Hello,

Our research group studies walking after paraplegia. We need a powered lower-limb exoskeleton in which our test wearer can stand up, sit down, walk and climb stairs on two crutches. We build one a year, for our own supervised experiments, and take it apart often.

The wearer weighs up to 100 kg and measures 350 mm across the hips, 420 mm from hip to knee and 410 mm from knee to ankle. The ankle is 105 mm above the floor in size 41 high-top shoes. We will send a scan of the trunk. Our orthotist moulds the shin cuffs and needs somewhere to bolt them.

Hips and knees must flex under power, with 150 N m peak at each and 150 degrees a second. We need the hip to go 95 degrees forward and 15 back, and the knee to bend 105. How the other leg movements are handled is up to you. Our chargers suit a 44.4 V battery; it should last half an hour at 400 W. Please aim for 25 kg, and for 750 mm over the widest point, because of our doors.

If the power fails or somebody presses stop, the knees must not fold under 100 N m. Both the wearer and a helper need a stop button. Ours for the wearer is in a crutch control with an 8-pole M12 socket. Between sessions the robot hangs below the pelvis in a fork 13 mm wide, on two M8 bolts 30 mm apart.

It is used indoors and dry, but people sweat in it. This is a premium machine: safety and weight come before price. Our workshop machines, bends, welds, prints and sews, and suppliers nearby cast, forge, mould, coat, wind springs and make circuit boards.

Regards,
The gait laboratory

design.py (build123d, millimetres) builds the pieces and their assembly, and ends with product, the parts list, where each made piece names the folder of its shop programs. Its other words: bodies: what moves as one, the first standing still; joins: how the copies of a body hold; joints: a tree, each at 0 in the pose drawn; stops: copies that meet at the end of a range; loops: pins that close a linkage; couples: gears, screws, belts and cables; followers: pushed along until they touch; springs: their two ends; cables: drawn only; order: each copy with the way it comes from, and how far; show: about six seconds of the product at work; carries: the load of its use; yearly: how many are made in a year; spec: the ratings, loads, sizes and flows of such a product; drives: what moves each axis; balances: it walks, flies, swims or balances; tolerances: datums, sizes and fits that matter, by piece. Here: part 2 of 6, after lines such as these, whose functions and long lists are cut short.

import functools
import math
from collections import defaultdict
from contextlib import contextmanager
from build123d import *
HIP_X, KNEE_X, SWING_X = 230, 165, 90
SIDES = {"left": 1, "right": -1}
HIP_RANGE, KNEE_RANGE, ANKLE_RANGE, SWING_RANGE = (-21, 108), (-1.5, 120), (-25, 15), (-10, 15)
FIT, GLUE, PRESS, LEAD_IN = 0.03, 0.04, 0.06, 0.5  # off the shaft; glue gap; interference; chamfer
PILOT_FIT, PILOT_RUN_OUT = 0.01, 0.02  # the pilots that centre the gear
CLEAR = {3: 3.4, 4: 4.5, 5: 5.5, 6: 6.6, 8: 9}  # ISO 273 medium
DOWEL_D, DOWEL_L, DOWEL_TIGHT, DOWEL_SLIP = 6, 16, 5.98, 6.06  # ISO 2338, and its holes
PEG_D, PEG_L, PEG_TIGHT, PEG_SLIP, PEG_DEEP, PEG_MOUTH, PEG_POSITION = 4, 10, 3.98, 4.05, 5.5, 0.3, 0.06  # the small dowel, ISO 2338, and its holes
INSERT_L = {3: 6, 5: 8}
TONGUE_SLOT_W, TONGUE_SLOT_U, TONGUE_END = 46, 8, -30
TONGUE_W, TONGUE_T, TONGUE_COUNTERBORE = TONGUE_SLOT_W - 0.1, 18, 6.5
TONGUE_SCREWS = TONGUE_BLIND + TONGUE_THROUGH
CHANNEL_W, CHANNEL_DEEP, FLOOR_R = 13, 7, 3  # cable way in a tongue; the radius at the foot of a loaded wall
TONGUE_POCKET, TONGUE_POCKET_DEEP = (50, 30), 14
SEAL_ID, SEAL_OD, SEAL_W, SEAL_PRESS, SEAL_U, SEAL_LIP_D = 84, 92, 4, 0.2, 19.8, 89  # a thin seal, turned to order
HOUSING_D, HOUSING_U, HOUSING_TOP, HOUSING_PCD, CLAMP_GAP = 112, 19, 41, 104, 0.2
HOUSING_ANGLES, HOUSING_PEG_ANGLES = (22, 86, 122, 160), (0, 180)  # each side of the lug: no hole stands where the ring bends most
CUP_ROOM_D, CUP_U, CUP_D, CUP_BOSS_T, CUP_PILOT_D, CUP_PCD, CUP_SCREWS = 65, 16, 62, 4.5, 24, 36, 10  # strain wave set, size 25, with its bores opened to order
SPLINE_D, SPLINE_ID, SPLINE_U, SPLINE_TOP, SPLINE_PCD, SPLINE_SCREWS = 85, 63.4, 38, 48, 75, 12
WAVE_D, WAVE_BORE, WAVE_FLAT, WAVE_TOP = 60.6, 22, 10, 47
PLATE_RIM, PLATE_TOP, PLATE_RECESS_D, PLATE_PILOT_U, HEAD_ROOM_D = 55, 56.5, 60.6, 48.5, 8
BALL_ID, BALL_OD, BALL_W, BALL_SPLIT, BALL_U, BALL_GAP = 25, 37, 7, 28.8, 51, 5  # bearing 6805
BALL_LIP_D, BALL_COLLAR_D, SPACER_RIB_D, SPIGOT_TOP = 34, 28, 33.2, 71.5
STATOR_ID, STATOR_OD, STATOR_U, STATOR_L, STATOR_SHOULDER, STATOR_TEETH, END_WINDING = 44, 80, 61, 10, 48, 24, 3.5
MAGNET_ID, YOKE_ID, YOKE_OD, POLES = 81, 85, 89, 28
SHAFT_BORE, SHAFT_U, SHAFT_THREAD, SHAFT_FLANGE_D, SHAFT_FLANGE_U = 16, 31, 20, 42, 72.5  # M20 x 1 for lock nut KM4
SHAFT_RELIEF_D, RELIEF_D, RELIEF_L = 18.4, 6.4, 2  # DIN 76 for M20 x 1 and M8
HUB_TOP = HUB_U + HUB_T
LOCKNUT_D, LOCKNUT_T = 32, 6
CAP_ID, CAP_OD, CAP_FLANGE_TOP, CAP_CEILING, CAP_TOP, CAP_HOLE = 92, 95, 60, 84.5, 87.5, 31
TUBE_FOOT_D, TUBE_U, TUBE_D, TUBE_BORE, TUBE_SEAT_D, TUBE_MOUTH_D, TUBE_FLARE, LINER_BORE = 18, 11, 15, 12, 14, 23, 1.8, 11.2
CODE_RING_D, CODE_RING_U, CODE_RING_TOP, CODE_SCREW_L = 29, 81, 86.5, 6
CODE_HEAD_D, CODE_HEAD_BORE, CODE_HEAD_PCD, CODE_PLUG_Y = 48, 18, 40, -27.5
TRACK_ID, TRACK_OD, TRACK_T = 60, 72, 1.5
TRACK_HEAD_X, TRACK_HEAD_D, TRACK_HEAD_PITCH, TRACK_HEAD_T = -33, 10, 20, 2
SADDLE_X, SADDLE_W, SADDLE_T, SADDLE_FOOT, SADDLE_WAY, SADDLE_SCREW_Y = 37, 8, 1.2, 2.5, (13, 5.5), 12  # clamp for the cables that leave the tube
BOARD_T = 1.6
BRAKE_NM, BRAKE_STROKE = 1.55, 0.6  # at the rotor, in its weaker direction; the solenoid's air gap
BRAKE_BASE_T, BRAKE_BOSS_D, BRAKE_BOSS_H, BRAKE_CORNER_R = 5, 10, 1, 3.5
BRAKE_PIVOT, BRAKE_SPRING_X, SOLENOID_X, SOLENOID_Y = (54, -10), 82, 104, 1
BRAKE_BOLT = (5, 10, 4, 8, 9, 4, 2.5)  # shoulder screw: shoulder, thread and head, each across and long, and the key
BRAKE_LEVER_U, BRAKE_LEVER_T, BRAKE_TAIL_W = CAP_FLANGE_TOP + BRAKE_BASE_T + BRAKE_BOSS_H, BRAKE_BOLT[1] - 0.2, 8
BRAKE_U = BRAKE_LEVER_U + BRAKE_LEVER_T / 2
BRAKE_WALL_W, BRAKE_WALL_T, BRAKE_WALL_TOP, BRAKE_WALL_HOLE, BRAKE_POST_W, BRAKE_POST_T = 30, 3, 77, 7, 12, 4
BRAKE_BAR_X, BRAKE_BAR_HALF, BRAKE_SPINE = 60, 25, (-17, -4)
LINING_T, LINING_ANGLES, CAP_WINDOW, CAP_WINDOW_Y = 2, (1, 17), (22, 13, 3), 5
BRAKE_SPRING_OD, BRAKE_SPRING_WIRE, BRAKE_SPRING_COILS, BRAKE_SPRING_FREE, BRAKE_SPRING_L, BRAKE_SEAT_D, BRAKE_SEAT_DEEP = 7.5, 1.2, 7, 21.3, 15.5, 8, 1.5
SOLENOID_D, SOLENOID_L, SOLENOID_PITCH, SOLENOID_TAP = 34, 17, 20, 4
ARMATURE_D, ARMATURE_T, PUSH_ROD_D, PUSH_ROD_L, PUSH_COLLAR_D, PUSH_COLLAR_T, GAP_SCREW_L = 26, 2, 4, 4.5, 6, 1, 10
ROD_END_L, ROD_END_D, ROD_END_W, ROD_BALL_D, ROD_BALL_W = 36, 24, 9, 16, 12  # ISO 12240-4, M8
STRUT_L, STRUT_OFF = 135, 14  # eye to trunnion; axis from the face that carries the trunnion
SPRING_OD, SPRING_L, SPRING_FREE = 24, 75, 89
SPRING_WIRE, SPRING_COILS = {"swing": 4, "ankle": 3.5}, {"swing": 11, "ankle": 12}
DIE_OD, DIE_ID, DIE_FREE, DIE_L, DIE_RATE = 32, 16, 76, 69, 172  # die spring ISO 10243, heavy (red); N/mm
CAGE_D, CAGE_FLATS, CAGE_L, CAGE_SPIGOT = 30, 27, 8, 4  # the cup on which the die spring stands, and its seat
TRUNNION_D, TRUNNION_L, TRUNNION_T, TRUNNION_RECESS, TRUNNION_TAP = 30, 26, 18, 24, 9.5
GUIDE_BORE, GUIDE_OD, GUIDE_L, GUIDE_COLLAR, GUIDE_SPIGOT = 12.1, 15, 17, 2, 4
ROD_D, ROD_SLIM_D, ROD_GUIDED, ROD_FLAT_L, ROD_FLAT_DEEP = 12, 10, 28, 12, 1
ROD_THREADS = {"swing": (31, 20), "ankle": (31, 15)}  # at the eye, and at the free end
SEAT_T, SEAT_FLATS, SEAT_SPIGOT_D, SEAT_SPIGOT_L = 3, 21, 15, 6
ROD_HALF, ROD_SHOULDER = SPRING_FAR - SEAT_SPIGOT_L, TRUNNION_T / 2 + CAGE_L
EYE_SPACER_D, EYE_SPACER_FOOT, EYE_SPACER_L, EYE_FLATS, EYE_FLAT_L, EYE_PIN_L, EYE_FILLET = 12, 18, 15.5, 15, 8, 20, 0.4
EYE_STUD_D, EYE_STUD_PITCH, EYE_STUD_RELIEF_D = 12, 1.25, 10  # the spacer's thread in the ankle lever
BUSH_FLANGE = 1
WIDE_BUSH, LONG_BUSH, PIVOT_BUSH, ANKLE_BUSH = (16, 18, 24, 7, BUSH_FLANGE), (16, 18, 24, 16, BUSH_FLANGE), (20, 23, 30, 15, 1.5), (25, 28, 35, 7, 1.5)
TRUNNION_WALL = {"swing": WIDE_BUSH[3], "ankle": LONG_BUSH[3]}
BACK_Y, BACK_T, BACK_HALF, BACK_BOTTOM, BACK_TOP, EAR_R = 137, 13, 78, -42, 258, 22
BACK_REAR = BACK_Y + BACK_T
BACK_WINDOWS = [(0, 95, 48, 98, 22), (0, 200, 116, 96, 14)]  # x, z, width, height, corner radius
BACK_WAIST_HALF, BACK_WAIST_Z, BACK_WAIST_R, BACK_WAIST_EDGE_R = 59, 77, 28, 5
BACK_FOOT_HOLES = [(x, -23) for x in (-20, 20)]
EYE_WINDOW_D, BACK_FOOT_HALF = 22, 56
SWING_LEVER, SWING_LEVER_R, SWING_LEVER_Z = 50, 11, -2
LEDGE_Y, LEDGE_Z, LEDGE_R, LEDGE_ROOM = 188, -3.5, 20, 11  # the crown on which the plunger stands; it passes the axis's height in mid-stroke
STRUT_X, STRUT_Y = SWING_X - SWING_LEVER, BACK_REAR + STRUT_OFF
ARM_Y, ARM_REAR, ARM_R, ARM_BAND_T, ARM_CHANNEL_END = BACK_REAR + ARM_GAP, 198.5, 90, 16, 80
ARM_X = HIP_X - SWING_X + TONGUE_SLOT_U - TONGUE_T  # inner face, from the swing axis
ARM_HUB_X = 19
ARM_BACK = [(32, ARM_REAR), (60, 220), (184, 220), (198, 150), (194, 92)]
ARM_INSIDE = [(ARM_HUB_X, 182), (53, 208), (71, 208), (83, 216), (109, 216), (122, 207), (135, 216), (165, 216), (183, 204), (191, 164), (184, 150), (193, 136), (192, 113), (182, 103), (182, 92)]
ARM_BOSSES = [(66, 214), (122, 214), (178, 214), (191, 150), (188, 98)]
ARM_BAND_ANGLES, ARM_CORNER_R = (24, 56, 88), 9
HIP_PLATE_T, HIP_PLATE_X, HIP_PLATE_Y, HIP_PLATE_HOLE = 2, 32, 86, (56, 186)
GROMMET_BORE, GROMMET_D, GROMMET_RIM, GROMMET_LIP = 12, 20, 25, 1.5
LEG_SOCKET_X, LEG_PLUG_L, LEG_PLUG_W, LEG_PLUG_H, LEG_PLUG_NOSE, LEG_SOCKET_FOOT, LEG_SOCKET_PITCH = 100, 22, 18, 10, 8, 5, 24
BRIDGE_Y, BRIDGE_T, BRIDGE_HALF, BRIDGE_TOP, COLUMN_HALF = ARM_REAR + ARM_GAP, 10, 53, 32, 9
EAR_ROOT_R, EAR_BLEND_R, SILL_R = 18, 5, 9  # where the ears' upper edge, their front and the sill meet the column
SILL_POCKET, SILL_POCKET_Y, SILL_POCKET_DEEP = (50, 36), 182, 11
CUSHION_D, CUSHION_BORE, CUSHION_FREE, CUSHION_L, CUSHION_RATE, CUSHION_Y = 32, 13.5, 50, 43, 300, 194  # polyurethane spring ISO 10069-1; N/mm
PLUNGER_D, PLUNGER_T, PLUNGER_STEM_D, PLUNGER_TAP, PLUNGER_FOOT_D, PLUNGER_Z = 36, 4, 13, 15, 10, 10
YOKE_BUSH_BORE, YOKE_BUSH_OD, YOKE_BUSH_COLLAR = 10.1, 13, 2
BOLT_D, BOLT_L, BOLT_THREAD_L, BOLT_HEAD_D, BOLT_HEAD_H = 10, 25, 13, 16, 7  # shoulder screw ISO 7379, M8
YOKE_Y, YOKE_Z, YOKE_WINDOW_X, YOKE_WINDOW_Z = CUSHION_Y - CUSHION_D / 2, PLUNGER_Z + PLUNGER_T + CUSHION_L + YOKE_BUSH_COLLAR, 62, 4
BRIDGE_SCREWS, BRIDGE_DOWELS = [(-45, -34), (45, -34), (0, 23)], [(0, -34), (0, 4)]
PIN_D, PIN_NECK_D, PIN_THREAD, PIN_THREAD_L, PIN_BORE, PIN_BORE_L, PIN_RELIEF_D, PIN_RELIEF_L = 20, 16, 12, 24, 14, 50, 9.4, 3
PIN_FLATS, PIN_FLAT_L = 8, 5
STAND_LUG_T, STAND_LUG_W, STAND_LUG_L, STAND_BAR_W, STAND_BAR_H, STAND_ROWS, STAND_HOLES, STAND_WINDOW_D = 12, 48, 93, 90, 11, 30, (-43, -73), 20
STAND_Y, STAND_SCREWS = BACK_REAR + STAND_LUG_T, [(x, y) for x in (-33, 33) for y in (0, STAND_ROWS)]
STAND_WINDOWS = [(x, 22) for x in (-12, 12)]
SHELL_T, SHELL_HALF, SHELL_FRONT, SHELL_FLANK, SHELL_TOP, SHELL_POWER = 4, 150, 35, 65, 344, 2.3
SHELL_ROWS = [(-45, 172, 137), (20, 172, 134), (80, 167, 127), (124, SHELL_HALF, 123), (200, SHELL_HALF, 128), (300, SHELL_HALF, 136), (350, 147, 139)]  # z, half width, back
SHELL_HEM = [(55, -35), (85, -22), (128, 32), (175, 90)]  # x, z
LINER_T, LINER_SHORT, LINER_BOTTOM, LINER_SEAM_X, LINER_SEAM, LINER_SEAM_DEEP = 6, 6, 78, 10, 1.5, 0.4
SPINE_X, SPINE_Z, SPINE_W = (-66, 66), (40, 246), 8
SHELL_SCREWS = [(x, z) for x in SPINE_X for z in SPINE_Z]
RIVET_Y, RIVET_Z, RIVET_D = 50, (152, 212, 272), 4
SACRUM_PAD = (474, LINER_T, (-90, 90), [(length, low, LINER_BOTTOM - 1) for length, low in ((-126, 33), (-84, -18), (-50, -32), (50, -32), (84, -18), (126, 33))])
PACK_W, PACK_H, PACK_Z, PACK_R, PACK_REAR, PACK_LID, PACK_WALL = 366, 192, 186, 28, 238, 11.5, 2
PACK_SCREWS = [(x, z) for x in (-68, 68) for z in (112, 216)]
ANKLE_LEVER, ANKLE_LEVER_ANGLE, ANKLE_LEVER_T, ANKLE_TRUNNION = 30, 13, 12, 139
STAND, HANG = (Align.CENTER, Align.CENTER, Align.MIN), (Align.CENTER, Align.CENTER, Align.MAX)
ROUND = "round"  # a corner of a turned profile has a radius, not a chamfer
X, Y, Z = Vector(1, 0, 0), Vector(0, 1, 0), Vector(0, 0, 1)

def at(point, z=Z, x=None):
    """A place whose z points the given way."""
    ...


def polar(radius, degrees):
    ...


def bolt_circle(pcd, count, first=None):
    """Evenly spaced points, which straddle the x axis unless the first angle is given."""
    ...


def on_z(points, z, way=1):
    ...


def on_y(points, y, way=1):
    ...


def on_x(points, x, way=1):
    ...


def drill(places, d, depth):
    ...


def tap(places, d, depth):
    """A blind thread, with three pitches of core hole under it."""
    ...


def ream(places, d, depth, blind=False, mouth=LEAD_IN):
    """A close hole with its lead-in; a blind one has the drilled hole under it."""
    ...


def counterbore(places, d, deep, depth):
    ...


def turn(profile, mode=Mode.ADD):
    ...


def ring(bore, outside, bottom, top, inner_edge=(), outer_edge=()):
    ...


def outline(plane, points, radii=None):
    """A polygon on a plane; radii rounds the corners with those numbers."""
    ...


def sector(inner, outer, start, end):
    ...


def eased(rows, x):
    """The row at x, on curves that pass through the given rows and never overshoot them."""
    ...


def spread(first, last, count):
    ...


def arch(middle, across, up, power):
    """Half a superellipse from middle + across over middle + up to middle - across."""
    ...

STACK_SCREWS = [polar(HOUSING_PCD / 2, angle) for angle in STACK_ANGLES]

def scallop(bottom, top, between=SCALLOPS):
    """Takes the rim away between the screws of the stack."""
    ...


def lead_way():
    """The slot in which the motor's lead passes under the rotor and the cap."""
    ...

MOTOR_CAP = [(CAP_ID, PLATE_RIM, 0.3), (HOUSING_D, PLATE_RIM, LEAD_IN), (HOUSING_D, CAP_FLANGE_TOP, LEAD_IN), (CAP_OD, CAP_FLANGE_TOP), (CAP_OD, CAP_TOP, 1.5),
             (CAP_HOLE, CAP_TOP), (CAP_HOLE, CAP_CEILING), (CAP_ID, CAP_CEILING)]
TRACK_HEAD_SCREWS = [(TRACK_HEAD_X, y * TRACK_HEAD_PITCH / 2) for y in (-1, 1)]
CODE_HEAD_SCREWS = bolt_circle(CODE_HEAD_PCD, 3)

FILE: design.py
def make_motor_cap():
    """Covers the rotor and carries both encoder heads. At a knee the brake's shoe reaches through its window; at a hip that is a vent."""
    with BuildPart() as cap:
        turn(MOTOR_CAP)
        scallop(PLATE_RIM, CAP_FLANGE_TOP)
        drill(on_z(STACK_SCREWS, CAP_FLANGE_TOP), CLEAR[4], CAP_FLANGE_TOP - PLATE_RIM)
        drill(on_z(CODE_HEAD_SCREWS + TRACK_HEAD_SCREWS + [(SADDLE_X, SADDLE_SCREW_Y)], CAP_TOP), 3, CAP_TOP - CAP_CEILING)
        drill(on_z([(TRACK_HEAD_X, 0)], CAP_TOP), TRACK_HEAD_D + 0.5, CAP_TOP - CAP_CEILING)
        lead_way()
        with BuildSketch(Plane.YZ):
            with Locations((CAP_WINDOW_Y, BRAKE_U)):
                RectangleRounded(*CAP_WINDOW)
        extrude(amount=CAP_OD / 2 + 1, mode=Mode.SUBTRACT)
    return cap.part


CABLE_TUBE = [(TUBE_BORE, TUBE_U, TUBE_FLARE), (TUBE_FOOT_D + PRESS, TUBE_U, 0.3), (TUBE_FOOT_D + PRESS, CUP_U), (CUP_PILOT_D - FIT, CUP_U), (CUP_PILOT_D - FIT, CUP_U + CUP_BOSS_T, LEAD_IN),
              (TUBE_D, CUP_U + CUP_BOSS_T), (TUBE_D, CODE_RING_U, 0.3), (TUBE_SEAT_D - FIT, CODE_RING_U), (TUBE_SEAT_D - FIT, CODE_RING_TOP, 0.3), (TUBE_BORE, CODE_RING_TOP, 0.3)]


def make_cable_tube():
    """Centres the flexspline, shields the cables from the input shaft, and brings the output's angle to the encoder."""
    with BuildPart() as tube:
        turn(CABLE_TUBE)
    return tube.part


# ---------------------------------------------------------------- bought parts of the joint
def make_ring(*sizes, **edges):
    with BuildPart() as plain:
        turn(ring(*sizes, **edges))
    return plain.part


def make_lip_seal(shaft, seat, width, low):
    high, outside = low + width, seat + SEAL_PRESS
    with BuildPart() as seal:
        turn([(shaft + 1, low), (outside, low), (outside, high), (seat - 2, high), (seat - 2, low + 1.2), (shaft + 2.4, low + 1.2), (shaft + 2, high - 0.8), (shaft - 0.4, high - 1.2)])
    return seal.part


def make_tube_liner():
    """Its flared end lies in the tube's mouth, so the cables bend over no edge."""
    outside, flare = TUBE_BORE - GLUE, 2 * TUBE_FLARE
    with BuildPart() as liner:
        turn([(LINER_BORE + flare, TUBE_U - 0.2), (outside + flare, TUBE_U), (outside, TUBE_U + TUBE_FLARE), (outside, CODE_RING_TOP), (LINER_BORE, CODE_RING_TOP, 0.2),
              (LINER_BORE, TUBE_U + TUBE_FLARE - 0.2, 0.4)])
    return liner.part


CODE_SCREW = at((TUBE_SEAT_D / 2 + CODE_SCREW_L - FIT / 2, 0, (CODE_RING_U + CODE_RING_TOP) / 2), X, Y)


def make_joint_encoder_ring():
    """A set screw holds its hub on the cable tube, so it comes off when the motor has to."""
    with BuildPart() as code:
        turn(ring(TUBE_SEAT_D, CODE_RING_D, CODE_RING_U, CODE_RING_TOP))
        drill(on_x([(0, CODE_SCREW.position.Z)], CODE_RING_D / 2), 3, CODE_RING_D / 2)
    return code.part


def make_cable_clamp():
    width, height = SADDLE_WAY
    with BuildPart() as clamp:
        with BuildSketch(Plane.YZ):
            Rectangle(width + 2 * SADDLE_T, SADDLE_FOOT + height / 2, align=(Align.CENTER, Align.MIN))
            Rectangle(SADDLE_SCREW_Y + SADDLE_W / 2, SADDLE_FOOT, align=(Align.MIN, Align.MIN))
            with Locations((0, SADDLE_FOOT + height / 2)):
                RectangleRounded(width + 2 * SADDLE_T, height + 2 * SADDLE_T, 2 * SADDLE_T)
                RectangleRounded(width, height, SADDLE_T, mode=Mode.SUBTRACT)
        extrude(amount=SADDLE_W / 2, both=True)
        drill(on_z([(0, SADDLE_SCREW_Y)], SADDLE_FOOT), CLEAR[3], SADDLE_FOOT)
    return clamp.part


def make_o_ring(bore, cord):
    with BuildPart() as seal:
        Torus((bore + cord) / 2, cord / 2)
    return seal.part


def make_flexspline():
    floor, boss = CUP_U + 2, CUP_PCD + 10
    with BuildPart() as cup:
        turn([(CUP_PILOT_D, CUP_U), (boss, CUP_U), (boss, floor), (CUP_D, floor), (CUP_D, SPLINE_U), (SPLINE_ID - 0.2, SPLINE_U), (SPLINE_ID - 0.2, SPLINE_TOP - 0.5),
              (WAVE_D + 0.2, SPLINE_TOP - 0.5), (WAVE_D + 0.2, floor + 0.6), (boss, floor + 0.6), (boss, CUP_U + CUP_BOSS_T), (CUP_PILOT_D, CUP_U + CUP_BOSS_T)])
        drill(on_z(bolt_circle(CUP_PCD, CUP_SCREWS, 0), CUP_U + CUP_BOSS_T), CLEAR[5], CUP_BOSS_T)
    return cup.part


def make_circular_spline():
    with BuildPart() as spline:
        turn([(SPLINE_ID, SPLINE_U, 0.3), (SPLINE_D - PILOT_FIT, SPLINE_U, 0.3), (SPLINE_D - PILOT_FIT, SPLINE_TOP, LEAD_IN), (SPLINE_ID, SPLINE_TOP, 0.3)])
        drill(on_z(bolt_circle(SPLINE_PCD, SPLINE_SCREWS), SPLINE_TOP), 4, SPLINE_TOP - SPLINE_U)
    return spline.part


def make_wave_generator():
    with BuildPart() as wave:
        turn([(0, SPLINE_U), (WAVE_D, SPLINE_U, LEAD_IN), (WAVE_D, WAVE_TOP, LEAD_IN), (BALL_COLLAR_D, WAVE_TOP), (BALL_COLLAR_D, BALL_U), (0, BALL_U)])
        with BuildSketch(Plane.XY.offset(SPLINE_U)):
            Circle(WAVE_BORE / 2)
            with Locations((WAVE_FLAT + FIT, 0)):
                Rectangle(WAVE_BORE, WAVE_BORE, align=(Align.MIN, Align.CENTER), mode=Mode.SUBTRACT)
        extrude(amount=BALL_U - SPLINE_U, mode=Mode.SUBTRACT)
    return wave.part


def make_shaft_nut():
    with BuildPart() as nut:
        turn([(SHAFT_THREAD, 0), (LOCKNUT_D, 0), (LOCKNUT_D, LOCKNUT_T, 2), (SHAFT_THREAD, LOCKNUT_T)])
        with PolarLocations(LOCKNUT_D / 2, 4):
            Box(4, 4, LOCKNUT_T, align=STAND, mode=Mode.SUBTRACT)
    return nut.part


def make_stator():
    coil_r, coil_l, coil_w = 32.5, 10, 6.4
    with BuildPart() as stator:
        turn(ring(STATOR_ID, STATOR_OD, STATOR_U, STATOR_U + STATOR_L))
        with Locations((0, 0, STATOR_U + STATOR_L / 2)):
            with PolarLocations(coil_r, STATOR_TEETH):
                Box(coil_l, coil_w, STATOR_L + 2 * END_WINDING)
    return stator.part


def make_rotor():
    with BuildPart() as rotor:
        turn(ring(YOKE_ID, YOKE_OD, STATOR_U - 1, HUB_TOP - 1))
        turn(ring(MAGNET_ID, YOKE_ID, STATOR_U, STATOR_U + STATOR_L))
        with Locations((0, 0, STATOR_U)):
            with PolarLocations(MAGNET_ID / 2, POLES):
                Box(3, 1, STATOR_L, align=STAND, mode=Mode.SUBTRACT)
    return rotor.part


def make_joint_encoder_head():
    with BuildPart() as head:
        with BuildSketch():
            Circle(CODE_HEAD_D / 2)
            with Locations((0, CODE_PLUG_Y + 4)):
                Rectangle(16, 16)
            Circle(CODE_HEAD_BORE / 2, mode=Mode.SUBTRACT)
        extrude(amount=BOARD_T)
        with Locations((0, CODE_PLUG_Y, BOARD_T)):
            Box(12, 7, 5, align=STAND)
        with Locations((0, 13, BOARD_T)):
            Box(6, 5, 1, align=STAND)
        drill(on_z(CODE_HEAD_SCREWS, BOARD_T), CLEAR[3], BOARD_T)
    return head.part


def make_motor_encoder_head():
    with BuildPart() as head:
        with BuildSketch():
            SlotCenterToCenter(TRACK_HEAD_PITCH, TRACK_HEAD_D, rotation=90)
        extrude(amount=TRACK_HEAD_T)
        Cylinder(TRACK_HEAD_D / 2, CAP_TOP - HUB_TOP - TRACK_T - 0.5, align=HANG)
        Box(7, 7, 5.5, align=STAND)
        drill(on_z([(0, y) for _, y in TRACK_HEAD_SCREWS], TRACK_HEAD_T), CLEAR[3], TRACK_HEAD_T)
    return head.part


# ================================================================ the knee brake
BRAKE_SCREWS = [polar(HOUSING_PCD / 2, hand * HOUSING_ANGLES[0]) for hand in SIDES.values()]
BRAKE_TAIL = [BRAKE_PIVOT[1] + way * BRAKE_TAIL_W / 2 for way in (-1, 1)]
BRAKE_SPRING_Y = BRAKE_TAIL[0] + BRAKE_SEAT_DEEP - BRAKE_SPRING_L
BRAKE_POST_Y = BRAKE_SPRING_Y + BRAKE_SEAT_DEEP
SOLENOID_PLACE = at((SOLENOID_X, SOLENOID_Y, BRAKE_U), Y, X)
SOLENOID_SCREWS = [(way * SOLENOID_PITCH / 2, 0) for way in (-1, 1)]


def make_brake_bracket():
    """Lies against the motor cap, under two screws of the stack. It carries the lever's pivot, the spring's post and the solenoid's wall."""
    (low, high), back, nose = BRAKE_SPINE, BRAKE_POST_Y - BRAKE_POST_T, BRAKE_SCREWS[0][0] - BRAKE_BOSS_D / 2
    post, wall = ([x + way * width / 2 for way in (-1, 1)] for x, width in ((BRAKE_SPRING_X, BRAKE_POST_W), (SOLENOID_X, BRAKE_WALL_W)))
    plan = [(nose, -BRAKE_BAR_HALF), (BRAKE_BAR_X, -BRAKE_BAR_HALF), (BRAKE_BAR_X, low), (post[0], low), (post[0], back), (post[1], back), (post[1], low), (wall[1], high),
            (wall[1], SOLENOID_Y), (wall[0], SOLENOID_Y), (wall[0], high), (BRAKE_BAR_X, high), (BRAKE_BAR_X, BRAKE_BAR_HALF), (nose, BRAKE_BAR_HALF)]
    base = Plane.XY.offset(CAP_FLANGE_TOP)
    with BuildPart() as bracket:
        with BuildSketch(base):
            add(outline(Plane.XY, plan, dict.fromkeys((1, 2, 3, 6, 10, 11, 12), BRAKE_CORNER_R)))
            Circle(CAP_OD / 2 + 0.1, mode=Mode.SUBTRACT)
        extrude(amount=BRAKE_BASE_T)
        with BuildSketch(base):
            with Locations((BRAKE_SPRING_X, BRAKE_POST_Y)):
                Rectangle(BRAKE_POST_W, BRAKE_POST_T, align=(Align.CENTER, Align.MAX))
            with Locations((SOLENOID_X, SOLENOID_Y)):
                Rectangle(BRAKE_WALL_W, BRAKE_WALL_T, align=(Align.CENTER, Align.MAX))
        extrude(amount=BRAKE_WALL_TOP - CAP_FLANGE_TOP)
        with Locations((*BRAKE_PIVOT, BRAKE_LEVER_U)):
            Cylinder(BRAKE_BOSS_D / 2, BRAKE_BOSS_H, align=HANG)
        drill(on_z([BRAKE_PIVOT], BRAKE_LEVER_U), 4, BRAKE_BASE_T + BRAKE_BOSS_H)
        drill(on_z(BRAKE_SCREWS, CAP_FLANGE_TOP, -1), CLEAR[4], BRAKE_BASE_T)
        drill(on_y([(BRAKE_SPRING_X, BRAKE_U)], BRAKE_POST_Y), BRAKE_SEAT_D, BRAKE_SEAT_DEEP)
        drill([SOLENOID_PLACE], BRAKE_WALL_HOLE, BRAKE_WALL_T)
        drill([SOLENOID_PLACE * Pos(*p) for p in SOLENOID_SCREWS], CLEAR[3], BRAKE_WALL_T)
    return bracket.part


def make_brake_lever():
    """A bell crank: the spring on its tail presses its shoe on the rotor's steel yoke, and the solenoid lifts it by a set screw, which sets the air gap."""
    (x, y), hub, shoe_r = BRAKE_PIVOT, BRAKE_BOSS_D / 2, YOKE_OD / 2 + LINING_T
    plan = [polar(shoe_r, LINING_ANGLES[0]), (x - hub, y), (x - hub, y - hub), (x + hub, y - hub), (BRAKE_SPRING_X - BRAKE_SEAT_D, BRAKE_TAIL[0]),
            *[(SOLENOID_X + hub, side) for side in BRAKE_TAIL], (x + hub, BRAKE_TAIL[1]), polar(x + 1, LINING_ANGLES[1]), polar(shoe_r, LINING_ANGLES[1])]
    with BuildPart() as lever:
        with BuildSketch(Plane.XY.offset(BRAKE_LEVER_U)):
            add(outline(Plane.XY, plan, {2: hub - 1, 5: 1, 6: 1, 7: BRAKE_CORNER_R, 8: BRAKE_CORNER_R}))
            Circle(shoe_r, mode=Mode.SUBTRACT)
        extrude(amount=BRAKE_LEVER_T)
        ream(on_z([BRAKE_PIVOT], BRAKE_LEVER_U + BRAKE_LEVER_T), BRAKE_BOLT[0], BRAKE_LEVER_T, mouth=PEG_MOUTH)
        drill(on_y([(BRAKE_SPRING_X, BRAKE_U)], BRAKE_TAIL[0], -1), BRAKE_SEAT_D, BRAKE_SEAT_DEEP)
        drill(on_y([(SOLENOID_X, BRAKE_U)], BRAKE_TAIL[0], -1), 4, BRAKE_TAIL_W)
    return lever.part


def make_brake_lining():
    """Bonded to the shoe with heat-cured epoxy."""
    with BuildPart() as lining:
        extrude(Plane.XY.offset(BRAKE_LEVER_U) * sector(YOKE_OD / 2, YOKE_OD / 2 + LINING_T, *LINING_ANGLES), BRAKE_LEVER_T, Z)
    return lining.part


def make_brake_spring():
    """Sets the brake whenever the solenoid is dead."""
    return make_ring(BRAKE_SPRING_OD - 2 * BRAKE_SPRING_WIRE, BRAKE_SPRING_OD, 0, BRAKE_SPRING_L)


def make_solenoid():
    """Its mounting face is z = 0."""
    with BuildPart() as case:
        turn(ring(PUSH_ROD_D + 0.1, SOLENOID_D, 0, SOLENOID_L, outer_edge=[1]))
        drill(on_z(SOLENOID_SCREWS, 0, -1), 3, SOLENOID_TAP)
    return case.part


def make_solenoid_armature():
    """Its plate closes on the case, and its rod pushes out of the mounting face; a collar keeps it in, with room for the lining's wear."""
    plate, collar = SOLENOID_L + BRAKE_STROKE, -BRAKE_STROKE - PUSH_COLLAR_T
    with BuildPart() as armature:
        turn([(0, -PUSH_ROD_L), (PUSH_ROD_D, -PUSH_ROD_L, 0.3), (PUSH_ROD_D, collar), (PUSH_COLLAR_D, collar), (PUSH_COLLAR_D, -BRAKE_STROKE), (PUSH_ROD_D, -BRAKE_STROKE),
              (PUSH_ROD_D, plate), (ARMATURE_D, plate), (ARMATURE_D, plate + ARMATURE_T, LEAD_IN), (0, plate + ARMATURE_T)])
    return armature.part


# ================================================================ the spring strut
TRUNNION_JOURNAL = {strut: wall + BUSH_FLANGE + 0.15 for strut, wall in TRUNNION_WALL.items()}
TRUNNION = {strut: [(0, -journal), (WIDE_BUSH[0] - 0.05, -journal, 0.3), (WIDE_BUSH[0] - 0.05, 0), (TRUNNION_D, 0, LEAD_IN), (TRUNNION_D, TRUNNION_L, LEAD_IN), (0, TRUNNION_L)]
            for strut, journal in TRUNNION_JOURNAL.items()}


def flats(across, bottom, top):
    """Two flats that face along x."""
    with Locations(*[at((way * across / 2, 0, (bottom + top) / 2), X * way, Y) for way in (1, -1)]):
        Box(2 * across, top - bottom, across, align=STAND, mode=Mode.SUBTRACT)

def trunnion(strut):
    """Swivels in its link; the rod slides through a guide bush, whose collar lies on one of its flats."""
    with BuildPart() as swivel:
        turn(TRUNNION[strut])
        flats(TRUNNION_T, 0, TRUNNION_L)
        ream(on_x([(0, STRUT_OFF - BUSH_FLANGE)], TRUNNION_T / 2), GUIDE_OD, TRUNNION_T)
        tap(on_z([(0, 0)], -TRUNNION_JOURNAL[strut], -1), 6, TRUNNION_TAP)
    return swivel.part


def make_trunnion():
    return trunnion("swing")


def make_ankle_trunnion():
    """Its journal is longer, for the die spring's force."""
    return trunnion("ankle")


ROD_ENDS = {strut: (-ROD_HALF - low, ROD_HALF + high) for strut, (low, high) in ROD_THREADS.items()}
ROD_FLATS = (SEAT_SPIGOT_L - ROD_HALF, SEAT_SPIGOT_L - ROD_HALF + ROD_FLAT_L)


def rod_profile(strut, d, middle=()):
    low, high = ([(0, end), (8, end, 0.8), (8, way * (ROD_HALF + RELIEF_L)), (RELIEF_D, way * (ROD_HALF + RELIEF_L)), (RELIEF_D, way * ROD_HALF), (d, way * ROD_HALF, 0.3)]
                 for way, end in zip((-1, 1), ROD_ENDS[strut]))
    return [*low, *middle, *high[::-1]]


STRUT_ROD = rod_profile("swing", ROD_D)
ANKLE_ROD = rod_profile("ankle", ROD_SLIM_D, [(ROD_SLIM_D, -ROD_GUIDED), (ROD_D, -ROD_GUIDED, LEAD_IN), (ROD_D, ROD_SHOULDER), (ROD_SLIM_D, ROD_SHOULDER)])


def make_strut_rod():
    """A spanner holds it by its flats while the seat is drawn up."""
    with BuildPart() as rod:
        turn(STRUT_ROD)
        flats(ROD_D - 2 * ROD_FLAT_DEEP, *ROD_FLATS)
    return rod.part


def make_ankle_rod():
    """Its shoulder carries the spring cup, so that the die spring's preload stays shut in the rod."""
    with BuildPart() as rod:
        turn(ANKLE_ROD)
        flats(ROD_SLIM_D - 2 * ROD_FLAT_DEEP, *ROD_FLATS)
    return rod.part


SPRING_SEAT, DIE_SPRING_SEAT = ([(8, -SEAT_SPIGOT_L), (spigot, -SEAT_SPIGOT_L, LEAD_IN), (spigot, 0), (rim, 0), (rim, SEAT_T, LEAD_IN), (8, SEAT_T)]
                                for spigot, rim in ((SEAT_SPIGOT_D, SPRING_OD), (DIE_ID - 0.2, CAGE_D)))
SPRING_CUP = [(ROD_D + 0.2, 0), (SPRING_OD, 0, LEAD_IN), (SPRING_OD, CAGE_L / 2), (CAGE_D, CAGE_L - 1), (CAGE_D, CAGE_L), (DIE_ID - 0.2, CAGE_L), (DIE_ID - 0.2, CAGE_L + CAGE_SPIGOT, 0.3),
              (ROD_SLIM_D + 0.1, CAGE_L + CAGE_SPIGOT), (ROD_SLIM_D + 0.1, CAGE_L), (ROD_D + 0.2, CAGE_L)]
EYE_STUD_END = EYE_SPACER_L + ANKLE_LEVER_T
EYE_SPACER = [(0, -EYE_PIN_L), (8 - FIT, -EYE_PIN_L, 0.8), (8 - FIT, -ROD_BALL_W), (RELIEF_D, -ROD_BALL_W), (RELIEF_D, RELIEF_L - ROD_BALL_W), (8 - FIT, RELIEF_L - ROD_BALL_W),
              (8 - FIT, 0, EYE_FILLET, ROUND), (EYE_SPACER_D, 0), (EYE_SPACER_D, 1), (EYE_SPACER_FOOT, 1, LEAD_IN), (EYE_SPACER_FOOT, EYE_SPACER_L), (EYE_STUD_RELIEF_D, EYE_SPACER_L),
              (EYE_STUD_RELIEF_D, EYE_SPACER_L + RELIEF_L), (EYE_STUD_D, EYE_SPACER_L + RELIEF_L), (EYE_STUD_D, EYE_STUD_END, 0.8), (0, EYE_STUD_END)]
GUIDE_BUSH = [(GUIDE_BORE, -GUIDE_L), (GUIDE_OD - FIT, -GUIDE_L, LEAD_IN), (GUIDE_OD - FIT, 0), (SPRING_OD, 0), (SPRING_OD, GUIDE_COLLAR), (SEAT_SPIGOT_D, GUIDE_COLLAR),
              (SEAT_SPIGOT_D, GUIDE_COLLAR + GUIDE_SPIGOT, LEAD_IN), (GUIDE_BORE, GUIDE_COLLAR + GUIDE_SPIGOT)]


def make_guide_bush():
    """A spring stands on its collar and keeps it in the trunnion."""
    with BuildPart() as bush:
        turn(GUIDE_BUSH)
    return bush.part


def make_spring_seat():
    with BuildPart() as seat:
        turn(SPRING_SEAT)
        flats(SEAT_FLATS, 0, SEAT_T)
    return seat.part


def make_die_spring_seat():
    with BuildPart() as seat:
        turn(DIE_SPRING_SEAT)
        flats(CAGE_FLATS, 0, SEAT_T)
    return seat.part


def make_spring_cup():
    """Rides up with the rod when the toes go down; when the shank leans forward it stays on the trunnion, and the die spring carries."""
    with BuildPart() as cup:
        turn(SPRING_CUP)
    return cup.part


def make_eye_spacer():
    """One piece with the pin of the rod end's ball, and with the stud that draws its foot onto the ankle lever."""
    with BuildPart() as spacer:
        turn(EYE_SPACER)
        flats(EYE_FLATS, 0, EYE_FLAT_L)
    return spacer.part


def make_strut_spring():
    """Draws the leg in against the plunger with 21 N m."""
    return make_ring(SPRING_OD - 2 * SPRING_WIRE["swing"], SPRING_OD, 0, SPRING_L)


def make_ankle_spring():
    """The soft one: it holds the toes up with 6 N m, and lets them down at heel strike."""
    return make_ring(SPRING_OD - 2 * SPRING_WIRE["ankle"], SPRING_OD, 0, SPRING_L)


def make_rod_end():
    """The eye's axis is x, and the shank points along z."""
    with BuildPart() as end:
        Cylinder(ROD_END_D / 2, ROD_END_W, rotation=(0, 90, 0))
        turn([(0, 9), (ROD_END_W - 1, 9), (12.5, 15), (12.5, ROD_END_L - 5), (15, ROD_END_L - 5), (15, ROD_END_L), (0, ROD_END_L)])
        Sphere(ROD_BALL_D / 2 + FIT, mode=Mode.SUBTRACT)
        drill(on_z([(0, 0)], ROD_END_L), 8, 16)
    return end.part


def make_rod_end_ball():
    with BuildPart() as ball:
        Sphere(ROD_BALL_D / 2)
        Box(ROD_END_D, ROD_END_D, ROD_BALL_W, mode=Mode.INTERSECT)
        ream([at((0, 0, way * ROD_BALL_W / 2), Z * way, X) for way in (1, -1)], 8, ROD_BALL_W, mouth=EYE_FILLET)
    return ball.part


def make_bush(bore, outside, flange, length, thick, mouth=(0.3,)):
    """A flanged bush: the flange stands on z = 0."""
    with BuildPart() as bush:
        turn([(bore, -length), (outside + PRESS, -length, 0.3), (outside + PRESS, 0), (flange, 0), (flange, thick), (bore, thick, *mouth)])
    return bush.part


# ================================================================ the pelvis
SWING_AXES = [(hand * SWING_X, 0) for hand in SIDES.values()]
STRUT_EYES = [(hand * STRUT_X, 0) for hand in SIDES.values()]
STRUT_TRUNNIONS = [(hand * STRUT_X, STRUT_L) for hand in SIDES.values()]
ARM_ARC = (ARM_X - ARM_R, ARM_Y - ARM_R)
ARM_SCREWS = ARM_BOSSES + [(ARM_ARC[0] + x, ARM_ARC[1] + y) for x, y in (polar(ARM_R + ARM_BAND_T / 2, a) for a in ARM_BAND_ANGLES)]
SWING_LEVER_Y = STRUT_Y + ROD_BALL_W / 2
SILL_Z = Vector(-SWING_LEVER, SWING_LEVER_Z).rotate(Axis.Z, SWING_RANGE[1]).Y - SWING_LEVER_R  # the lever's lower edge at the end of the outward swing
EAR_BLEND_Z = SILL_Z + SILL_R
PLUNGER_STROKE = math.ceil(10 * (Vector(-SWING_LEVER, LEDGE_Z - LEDGE_R).rotate(Axis.Z, SWING_RANGE[0]).Y + LEDGE_R - LEDGE_Z)) / 10
PLUNGER_L = PLUNGER_T + CUSHION_L - PLUNGER_STROKE
YOKE_TOP = PLUNGER_Z + PLUNGER_L + BOLT_L
CUSHIONS = [(x, CUSHION_Y) for x, _ in STRUT_EYES]
BRIDGE_DOWEL_DEEP = BACK_T - 6


def across(y):
    """The plane of a plate that stands across the back; it is extruded toward -y."""
    return Plane.XZ.offset(-y)


def make_backplate():
    """Takes both hips' torque up to the trunk shell. Its waist leads the bending inside the screws of shell and backpack."""
    with BuildPart() as plate:
        with BuildSketch(across(BACK_REAR)) as face:
            half = [(BACK_FOOT_HALF, BACK_BOTTOM), (BACK_FOOT_HALF, -EAR_R), (SWING_X, -EAR_R), (SWING_X, EAR_R), (BACK_HALF, EAR_R), (BACK_HALF, BACK_TOP)]
            add(outline(Plane.XY, half + [(-x, z) for x, z in half[::-1]], {0: 7, 1: 12, 4: 7, 5: 12, 6: 12, 7: 7, 10: 12, 11: 7}))
            SlotCenterToCenter(2 * SWING_X, 2 * EAR_R)
            with Locations(*[(hand * (BACK_WAIST_HALF + BACK_WAIST_R), BACK_WAIST_Z) for hand in SIDES.values()]):
                Circle(BACK_WAIST_R, mode=Mode.SUBTRACT)
            fillet(face.vertices().filter_by(lambda v: abs(abs(v.X) - BACK_HALF) < 0.01 and abs(v.Y - BACK_WAIST_Z) < BACK_WAIST_R), BACK_WAIST_EDGE_R)
            for x, z, width, height, radius in BACK_WINDOWS:
                with Locations((x, z)):
                    RectangleRounded(width, height, radius, mode=Mode.SUBTRACT)
        extrude(amount=BACK_T)
        ream(on_y(SWING_AXES, BACK_REAR), PIN_D, BACK_T)
        drill(on_y(STRUT_EYES + BACK_FOOT_HOLES, BACK_REAR), EYE_WINDOW_D, BACK_T)
        ream(on_y(STRUT_TRUNNIONS, BACK_REAR), WIDE_BUSH[1], BACK_T)
        drill(on_y(STRUT_TRUNNIONS, BACK_Y, -1), TRUNNION_RECESS, BACK_T - TRUNNION_WALL["swing"])
        drill(on_y(BRIDGE_SCREWS, BACK_REAR), 8, BACK_T)
        ream(on_y(BRIDGE_DOWELS, BACK_REAR), DOWEL_TIGHT, BRIDGE_DOWEL_DEEP, blind=True)
        drill(on_y(PACK_SCREWS, BACK_REAR), 4, BACK_T)
        counterbore(on_y(SHELL_SCREWS, BACK_REAR), 5, BACK_T - 4.5, BACK_T)
    return plate.part


def make_pivot_bridge():
    """Carries the rear ends of both swing pins. Its sill stops the outward swing, and its yoke backs the cushions that hold the pelvis level."""
    rear = BRIDGE_Y + BRIDGE_T
    foot = [(BRIDGE_HALF, BACK_BOTTOM), (BRIDGE_HALF, SILL_Z), (COLUMN_HALF, SILL_Z)]
    with BuildPart() as bridge:
        with BuildSketch(across(rear)) as face:
            with Locations((0, BACK_BOTTOM)):
                Rectangle(2 * BRIDGE_HALF, -BACK_BOTTOM, align=(Align.CENTER, Align.MIN))
            SlotCenterToCenter(2 * SWING_X, 2 * EAR_R)
            fillet(face.vertices().filter_by(lambda v: abs(abs(v.X) - BRIDGE_HALF) < 0.01 and abs(v.Y + EAR_R) < 0.01), 18)
        extrude(amount=BRIDGE_T)
        with BuildSketch(Plane.XY.offset(EAR_BLEND_Z)):
            with Locations((0, BRIDGE_Y)):
                Rectangle(2 * (COLUMN_HALF + EAR_BLEND_R), EAR_BLEND_R, align=(Align.CENTER, Align.MAX))
            with Locations(*[(hand * (COLUMN_HALF + EAR_BLEND_R), BRIDGE_Y - EAR_BLEND_R) for hand in SIDES.values()]):
                Circle(EAR_BLEND_R, mode=Mode.SUBTRACT)
        extrude(amount=EAR_R - EAR_BLEND_Z)
        drill(on_y([(hand * (COLUMN_HALF + SILL_R), EAR_BLEND_Z) for hand in SIDES.values()], BRIDGE_Y), 2 * SILL_R, EAR_BLEND_R)  # the blend runs out above the sill
        window = [(COLUMN_HALF, YOKE_WINDOW_Z), (YOKE_WINDOW_X, YOKE_WINDOW_Z), (YOKE_WINDOW_X, YOKE_Z), (COLUMN_HALF, YOKE_Z)]
        for hand in SIDES.values():
            extrude(outline(across(rear), [(hand * x, z) for x, z in window], {0: EAR_ROOT_R, 1: 9}), BRIDGE_T + EAR_BLEND_R, -Y, mode=Mode.SUBTRACT)
        half = [*foot, (COLUMN_HALF, YOKE_Z), (BRIDGE_HALF, YOKE_Z), (BRIDGE_HALF, YOKE_TOP)]
        extrude(outline(across(rear), half + [(-x, z) for x, z in half[::-1]], dict.fromkeys((2, 3, 8, 9), SILL_R)), rear - YOKE_Y, -Y)
        half = [*foot, (COLUMN_HALF, BRIDGE_TOP)]
        extrude(outline(across(rear), half + [(-x, z) for x, z in half[::-1]], dict.fromkeys((2, 5), SILL_R)), rear - BACK_REAR, -Y)
        with BuildSketch(Plane.XY.offset(BACK_BOTTOM)):
            with Locations((0, SILL_POCKET_Y)):
                RectangleRounded(*SILL_POCKET, 9)
        extrude(amount=SILL_POCKET_DEEP, mode=Mode.SUBTRACT)
        ream(on_y(SWING_AXES, BRIDGE_Y, -1), PIN_NECK_D, BRIDGE_T)
        drill(on_y(BRIDGE_SCREWS, BACK_REAR, -1), CLEAR[8], rear - BACK_REAR)
        ream(on_y(BRIDGE_DOWELS, BACK_REAR, -1), DOWEL_SLIP, DOWEL_L - BRIDGE_DOWEL_DEEP + 1, blind=True)
        drill(on_z(CUSHIONS, YOKE_TOP), YOKE_BUSH_OD, YOKE_TOP - YOKE_Z)
        drill(on_z([(x, STAND_Y + y) for x, y in STAND_SCREWS], BACK_BOTTOM, -1), 6, SILL_Z - BACK_BOTTOM)
    return bridge.part


PLUNGER = [(0, LEDGE_Z - PLUNGER_Z), (PLUNGER_FOOT_D, LEDGE_Z - PLUNGER_Z, 0.3), (PLUNGER_FOOT_D, 0), (PLUNGER_D, 0, LEAD_IN), (PLUNGER_D, PLUNGER_T, LEAD_IN),
           (PLUNGER_STEM_D, PLUNGER_T), (PLUNGER_STEM_D, PLUNGER_L, 0.3), (0, PLUNGER_L)]
YOKE_BUSH_L = YOKE_TOP - YOKE_Z - 0.4
YOKE_BUSH = [(YOKE_BUSH_BORE, -YOKE_BUSH_COLLAR), (CUSHION_D, -YOKE_BUSH_COLLAR), (CUSHION_D, 0), (YOKE_BUSH_OD - FIT, 0), (YOKE_BUSH_OD - FIT, YOKE_BUSH_L, LEAD_IN), (YOKE_BUSH_BORE, YOKE_BUSH_L)]


def make_plunger():
    """A shoulder screw cages the cushion on it at 2100 N: the arm rests on its head up to 84 N m, and a wearer of 100 kg on one leg (124 N m) sinks 2.8 degrees.
    Its foot rolls on the arm's ledge, which takes it 0.15 aside at most, less than its bush allows. Its stem meets that bush at the end of the inward swing."""
    with BuildPart() as plunger:
        turn(PLUNGER)
        flats(CUSHION_D, 0, PLUNGER_T)
        tap(on_z([(0, 0)], PLUNGER_L), 8, PLUNGER_TAP)
    return plunger.part


def make_yoke_bush():
    """Guides the plunger's shoulder screw."""
    with BuildPart() as bush:
        turn(YOKE_BUSH)
    return bush.part


def make_shoulder_screw(d, length, thread_d, thread_l, head_d, head_h, key):
    """Its shoulder stands on z = 0."""
    edge, top = thread_d / 10, length + head_h
    with BuildPart() as screw:
        turn([(0, -thread_l), (thread_d, -thread_l, edge), (thread_d, 0), (d - FIT, 0), (d - FIT, length), (head_d, length), (head_d, top, edge), (0, top)])
        with BuildSketch(Plane.XY.offset(top)):
            RegularPolygon(key / 2, 6, major_radius=False)
        extrude(amount=-thread_d / 2, mode=Mode.SUBTRACT)
    return screw.part


PIN_L, PIN_NECK_L = BRIDGE_Y - BACK_Y, BRIDGE_T - 1
PIVOT_PIN = [(0, PIN_BORE_L - PIN_L), (PIN_BORE, PIN_BORE_L - PIN_L), (PIN_BORE, -PIN_L), (PIN_D - FIT, -PIN_L, 1), (PIN_D - FIT, 0), (PIN_NECK_D - FIT, 0), (PIN_NECK_D - FIT, PIN_NECK_L, LEAD_IN),
             (PIN_RELIEF_D, PIN_NECK_L), (PIN_RELIEF_D, PIN_NECK_L + PIN_RELIEF_L), (PIN_THREAD, PIN_NECK_L + PIN_RELIEF_L), (PIN_THREAD, PIN_NECK_L + PIN_THREAD_L, 1.2), (0, PIN_NECK_L + PIN_THREAD_L)]


def make_pivot_pin():
    """A spanner holds the flats on its tip while the nut is tightened."""
    with BuildPart() as pin:
        turn(PIVOT_PIN)
        flats(PIN_FLATS, PIN_NECK_L + PIN_THREAD_L - PIN_FLAT_L, PIN_NECK_L + PIN_THREAD_L)
    return pin.part


def make_stand_lug():
    """The lug by which it hangs in its test stand; it is unscrewed before anyone sits down in the robot."""
    half = [(STAND_BAR_W / 2, 0), (STAND_BAR_W / 2, -STAND_BAR_H), (STAND_LUG_W / 2, -STAND_BAR_H), (STAND_LUG_W / 2, -STAND_LUG_L)]
    with BuildPart() as lug:
        extrude(outline(Plane.XZ, half + [(-x, z) for x, z in half[::-1]], {2: 3.5, 3: 10, 4: 10, 5: 3.5}), STAND_LUG_T / 2, both=True)
        drill(on_y([(0, z) for z in STAND_HOLES], STAND_LUG_T / 2), CLEAR[8], STAND_LUG_T)
        with Locations((0, STAND_ROWS / 2)):  # the foot reaches back to a second row of screws
            Box(STAND_BAR_W, STAND_ROWS + STAND_LUG_T, STAND_BAR_H, align=HANG)
        drill(on_z(STAND_SCREWS, 0), CLEAR[6], STAND_BAR_H)
        drill(on_z(STAND_WINDOWS, 0), STAND_WINDOW_D, STAND_BAR_H)
    return lug.part


def key_tongue(face, channel_end):
    """Cuts a tongue's round end, screw holes, cable channel and pocket; face is the plane of the flange's inner face, with x along the tongue."""
    seat = face.offset(TONGUE_SLOT_U)
    with BuildSketch(seat) as end:
        with Locations((TONGUE_END, 0)):
            Rectangle(TONGUE_SLOT_W, TONGUE_SLOT_W + 2, align=(Align.MAX, Align.CENTER))
            Circle(TONGUE_W / 2, mode=Mode.SUBTRACT)
    extrude(end.sketch, TONGUE_T, -face.z_dir, mode=Mode.SUBTRACT)
    with BuildSketch() as channel:
        with Locations((channel_end / 2, 0)):
            SlotOverall(channel_end, CHANNEL_W)
    with BuildSketch() as middle:
        RectangleRounded(*TONGUE_POCKET, 10)
    for plan, deep in ((channel, CHANNEL_DEEP), (middle, TONGUE_POCKET_DEEP)):
        with BuildPart(mode=Mode.PRIVATE) as hollow:
            extrude(plan.sketch, deep, -Z)
            fillet(hollow.edges().group_by(Axis.Z)[0], FLOOR_R)
        add(seat * hollow.part, mode=Mode.SUBTRACT)
    counterbore([face.location * p for p in on_z(TONGUE_SCREWS, TONGUE_SLOT_U - TONGUE_T, -1)], 6, TONGUE_COUNTERBORE, TONGUE_T)


def pelvic_arm(hand):
    """From the swing axis round the buttock to the hip flange; with its two plates it is a closed box. The right one lies turned over."""
    hub, tip, nose = TONGUE_W / 2, TONGUE_END - TONGUE_W / 2 - 1, -SWING_LEVER - SWING_LEVER_R - 1
    band = [(ARM_X, ARM_Y), (ARM_X, tip), (ARM_X + TONGUE_T, tip), (ARM_X + TONGUE_T, ARM_Y + ARM_BAND_T), (ARM_HUB_X, ARM_Y + ARM_BAND_T)]
    plan = band + ARM_INSIDE + ARM_BACK[::-1] + [(nose, ARM_REAR), (nose, SWING_LEVER_Y), (-ARM_HUB_X, SWING_LEVER_Y), (-ARM_HUB_X, ARM_Y)]
    rounded = [band[-1], *ARM_INSIDE[:-1], *ARM_BACK[:2], plan[-2]]
    radii = {0: ARM_R, 3: ARM_R + TONGUE_T, **{plan.index(corner): ARM_CORNER_R for corner in rounded}}
    with BuildPart() as arm:
        extrude(outline(Plane.XY, plan, radii), hub, both=True)
        with BuildSketch(across(ARM_REAR)) as beside_lever:
            with Locations((-ARM_HUB_X, 0)):
                Rectangle(SWING_LEVER, TONGUE_SLOT_W + 20, align=(Align.MAX, Align.CENTER))
            with Locations((0, hand * SWING_LEVER_Z)):
                SlotCenterToCenter(2 * SWING_LEVER, 2 * SWING_LEVER_R, mode=Mode.SUBTRACT)
            fillet(beside_lever.vertices().filter_by(lambda v: abs(v.X + ARM_HUB_X) < 0.01 and abs(v.Y) < hub), 6.5)
        extrude(amount=ARM_REAR - SWING_LEVER_Y + ARM_CORNER_R, mode=Mode.SUBTRACT)
        with BuildSketch(across(ARM_REAR)) as over_ledge:
            with Locations((LEDGE_ROOM - SWING_LEVER, 0)):
                Rectangle(LEDGE_ROOM + SWING_LEVER_R + 1, 2 * LEDGE_R, align=(Align.MAX, Align.CENTER))
            with Locations((-SWING_LEVER, hand * (LEDGE_Z - LEDGE_R))):
                Circle(LEDGE_R, mode=Mode.SUBTRACT)
            fillet(over_ledge.vertices().sort_by_distance((LEDGE_ROOM - SWING_LEVER, 0, 0))[0], 3.5)
        extrude(amount=ARM_REAR - LEDGE_Y, mode=Mode.SUBTRACT)
        ream(on_y([(0, 0)], ARM_Y, -1) + on_y([(0, 0)], ARM_REAR), PIVOT_BUSH[1], ARM_REAR - ARM_Y)
        tap(on_y([(-SWING_LEVER, 0)], SWING_LEVER_Y, -1), 8, 13.5)
        key_tongue(Plane((HIP_X - SWING_X, 0, 0), x_dir=Y, z_dir=X), ARM_CHANNEL_END)
        for way in (1, -1):
            tap(on_z(ARM_SCREWS, way * hub, way), 5, 10)
    return arm.part


def make_left_pelvic_arm():
    return pelvic_arm(SIDES["left"])


def make_right_pelvic_arm():
    return pelvic_arm(SIDES["right"])


LEG_SOCKET_SCREWS = [(-LEG_PLUG_L / 2, y * LEG_SOCKET_PITCH / 2) for y in (-1, 1)]
LEG_SOCKET_HOLES = [(LEG_SOCKET_X + x, HIP_PLATE_HOLE[1] + y) for x, y in LEG_SOCKET_SCREWS]
LEG_SOCKET_TOP = LEG_PLUG_H / 2 + LEG_SOCKET_FOOT


def make_leg_socket():
    """The end of the backpack's harness, screwed under the upper hip plate; its mouth is x = 0."""
    with BuildPart() as socket:
        Box(LEG_PLUG_L, LEG_PLUG_W, LEG_PLUG_H, align=(Align.MAX, Align.CENTER, Align.CENTER))
        with BuildSketch(Plane.XY.offset(LEG_SOCKET_TOP)):
            with Locations((-LEG_PLUG_L / 2, 0)):
                SlotCenterToCenter(LEG_SOCKET_PITCH, 8, rotation=90)
        extrude(amount=-LEG_SOCKET_FOOT)
        add(make_leg_plug(), mode=Mode.SUBTRACT)
        drill(on_z(LEG_SOCKET_SCREWS, LEG_SOCKET_TOP), 3, LEG_SOCKET_FOOT)
    return socket.part


def make_leg_plug():
    """The end of a leg's harness; the D of its nose lets it in one way only."""
    wide, high = LEG_PLUG_W / 2 - 1.5, LEG_PLUG_H / 2 - 1.5
    with BuildPart() as plug:
        Box(LEG_PLUG_L, LEG_PLUG_W, LEG_PLUG_H, align=(Align.MIN, Align.CENTER, Align.CENTER))
        extrude(outline(Plane.YZ, [(-wide, high), (1.5 - wide, -high), (wide - 1.5, -high), (wide, high)]), LEG_PLUG_NOSE, -X)
    return plug.part


def make_hip_plate():
    with BuildPart() as plate:
        with BuildSketch():
            add(outline(Plane.XY, [(HIP_PLATE_X, ARM_Y), (HIP_PLATE_X, HIP_PLATE_Y), (ARM_BACK[-1][0], HIP_PLATE_Y), *ARM_BACK[::-1]], {2: 5, 4: 20, 5: 6}))
            with Locations(ARM_ARC):
                Circle(ARM_R, mode=Mode.SUBTRACT)
                Rectangle(ARM_R, 2 * ARM_R, align=(Align.MAX, Align.CENTER), mode=Mode.SUBTRACT)
        extrude(amount=HIP_PLATE_T / 2, both=True)
        drill(on_z(ARM_SCREWS, HIP_PLATE_T / 2), CLEAR[5], HIP_PLATE_T)
        drill(on_z([HIP_PLATE_HOLE], HIP_PLATE_T / 2), GROMMET_D, HIP_PLATE_T)
        drill(on_z(LEG_SOCKET_HOLES, HIP_PLATE_T / 2), CLEAR[3], HIP_PLATE_T)
    return plate.part


# ================================================================ the trunk
def shell_section(z, outside, inside):
    """A U that is open to the front: two straight flanks and a full back."""
    _, half, back = eased(SHELL_ROWS, z)
    slant = math.hypot(1, eased(SHELL_ROWS, z + 1)[1] - half)
    outer, inner = (arch(Vector(0, SHELL_FLANK, z), X * (way * (half - inset * slant)), Y * (back - inset - SHELL_FLANK), SHELL_POWER) for way, inset in ((1, outside), (-1, inside)))
    flank = Y * (SHELL_FRONT - SHELL_FLANK)
    rims = [Wire.make_polygon([a @ 1, a @ 1 + flank, b @ 0 + flank, b @ 0], close=False).edges() for a, b in ((outer, inner), (inner, outer))]
    return Wire([outer, *rims[0], inner, *rims[1]])


def shell_wall(x, z):
    """The y of the middle of the shell's back."""
    _, half, back = eased(SHELL_ROWS, z)
    return SHELL_FLANK + (back - SHELL_FLANK) * (1 - (abs(x) / half) ** SHELL_POWER) ** (1 / SHELL_POWER) - SHELL_T / 2


def shell_loft(outside, inside):
    """What lies between two depths under the shell's outer face."""
    return Solid.make_loft([shell_section(z, outside, inside) for z in spread(SHELL_ROWS[0][0], SHELL_ROWS[-1][0], 34)])


def make_trunk_liner():
    """Glued in over the rivets' heads; two seams run down the spine."""
    with BuildPart() as liner:
        add(shell_loft(SHELL_T, SHELL_T + LINER_T))
        with Locations((0, SHELL_FRONT + LINER_SHORT, LINER_BOTTOM)):
            Box(PACK_W, BACK_Y, SHELL_TOP - LINER_SHORT - LINER_BOTTOM, align=(Align.CENTER, Align.MIN, Align.MIN), mode=Mode.INTERSECT)
        floor = [(shell_wall(LINER_SEAM_X, z) - SHELL_T / 2 - LINER_T + LINER_SEAM_DEEP, z) for z in spread(LINER_BOTTOM - 1, SHELL_TOP, 28)]
        for hand in SIDES.values():
            with BuildSketch(Plane.YZ.offset(hand * LINER_SEAM_X)):
                with BuildLine():
                    Spline(floor)
                    Polyline(floor[-1], (SHELL_FLANK, floor[-1][1]), (SHELL_FLANK, floor[0][1]), floor[0])
                make_face()
            extrude(amount=LINER_SEAM / 2, both=True, mode=Mode.SUBTRACT)
    return liner.part


def make_sacrum_pad():
    """Lines the shell's tail; its edges stand square to its curve."""
    radius, thick, _, rows = SACRUM_PAD
    hem = [eased(rows, length) for length in spread(rows[0][0], rows[-1][0], 43)]
    with BuildPart() as pad:
        for reach in (radius - 20, radius + 10):
            low, high = ([(reach * math.tan(row[0] / (radius + thick / 2)), row[edge]) for row in hem] for edge in (1, 2))
            with BuildSketch(across(SHELL_FRONT - reach)):
                with BuildLine():
                    Spline(low)
                    Polyline(low[-1], high[-1], high[0], low[0])
                make_face()
        loft(ruled=True)
        extrude(Pos(0, SHELL_FRONT) * sector(radius, radius + thick, -120, -60), SHELL_TOP, both=True, mode=Mode.INTERSECT)
    return pad.part


def make_trunk_shell():
    with BuildPart() as shell:
        add(shell_loft(0, SHELL_T))
        hem = SHELL_HEM + [(SHELL_HEM[-1][0], SHELL_TOP)]
        extrude(outline(Plane.XZ, hem + [(-x, z) for x, z in hem[::-1]], {0: 60, 1: 40, 8: 40, 9: 60}), BACK_REAR, Y, mode=Mode.INTERSECT)
        with BuildSketch(Plane.YZ):
            with Locations((SHELL_FRONT + 18, SHELL_TOP - 18)):
                Rectangle(30, 30, align=(Align.MAX, Align.MIN))
                Circle(18.5, mode=Mode.SUBTRACT)
        extrude(amount=PACK_W, both=True, mode=Mode.SUBTRACT)
        for x in SPINE_X:  # two ribs with a boss at each end bear on the backplate
            side = [(shell_wall(x, z), z) for z in spread(*SPINE_Z, 9)] + [(BACK_Y, z) for z in SPINE_Z[::-1]]
            extrude(outline(Plane.YZ.offset(x), side), SPINE_W / 2, both=True)
        for x, z in SHELL_SCREWS:
            with Locations(*on_y([(x, z)], BACK_Y)):
                Cone(8, 7, BACK_Y - shell_wall(x, z), align=HANG)
        drill(on_y(SHELL_SCREWS, BACK_Y), 6, INSERT_L[5] + 0.5)
        for hand in SIDES.values():
            drill(on_x([(RIVET_Y, z) for z in RIVET_Z], hand * (SHELL_HALF + 1), hand), RIVET_D + 0.2, SHELL_T + 2)
    return shell.part


def round_waist(soft, length):
    """The middle of a soft piece at a length from the front, and the way out there."""
    radius, thick, (least, most), _ = soft
    middle = radius + thick / 2
    angle = min(max(math.degrees(length / middle), least), most)
    along, out = Vector(*polar(1, angle)), Vector(*polar(1, angle - 90))
    return Y * SHELL_FRONT + out * middle + along * (length - middle * math.radians(angle)), out


def rivet_length(soft, hand):
    return hand * ((soft[0] + soft[1] / 2) * math.pi / 2 + RIVET_Y - SHELL_FRONT)
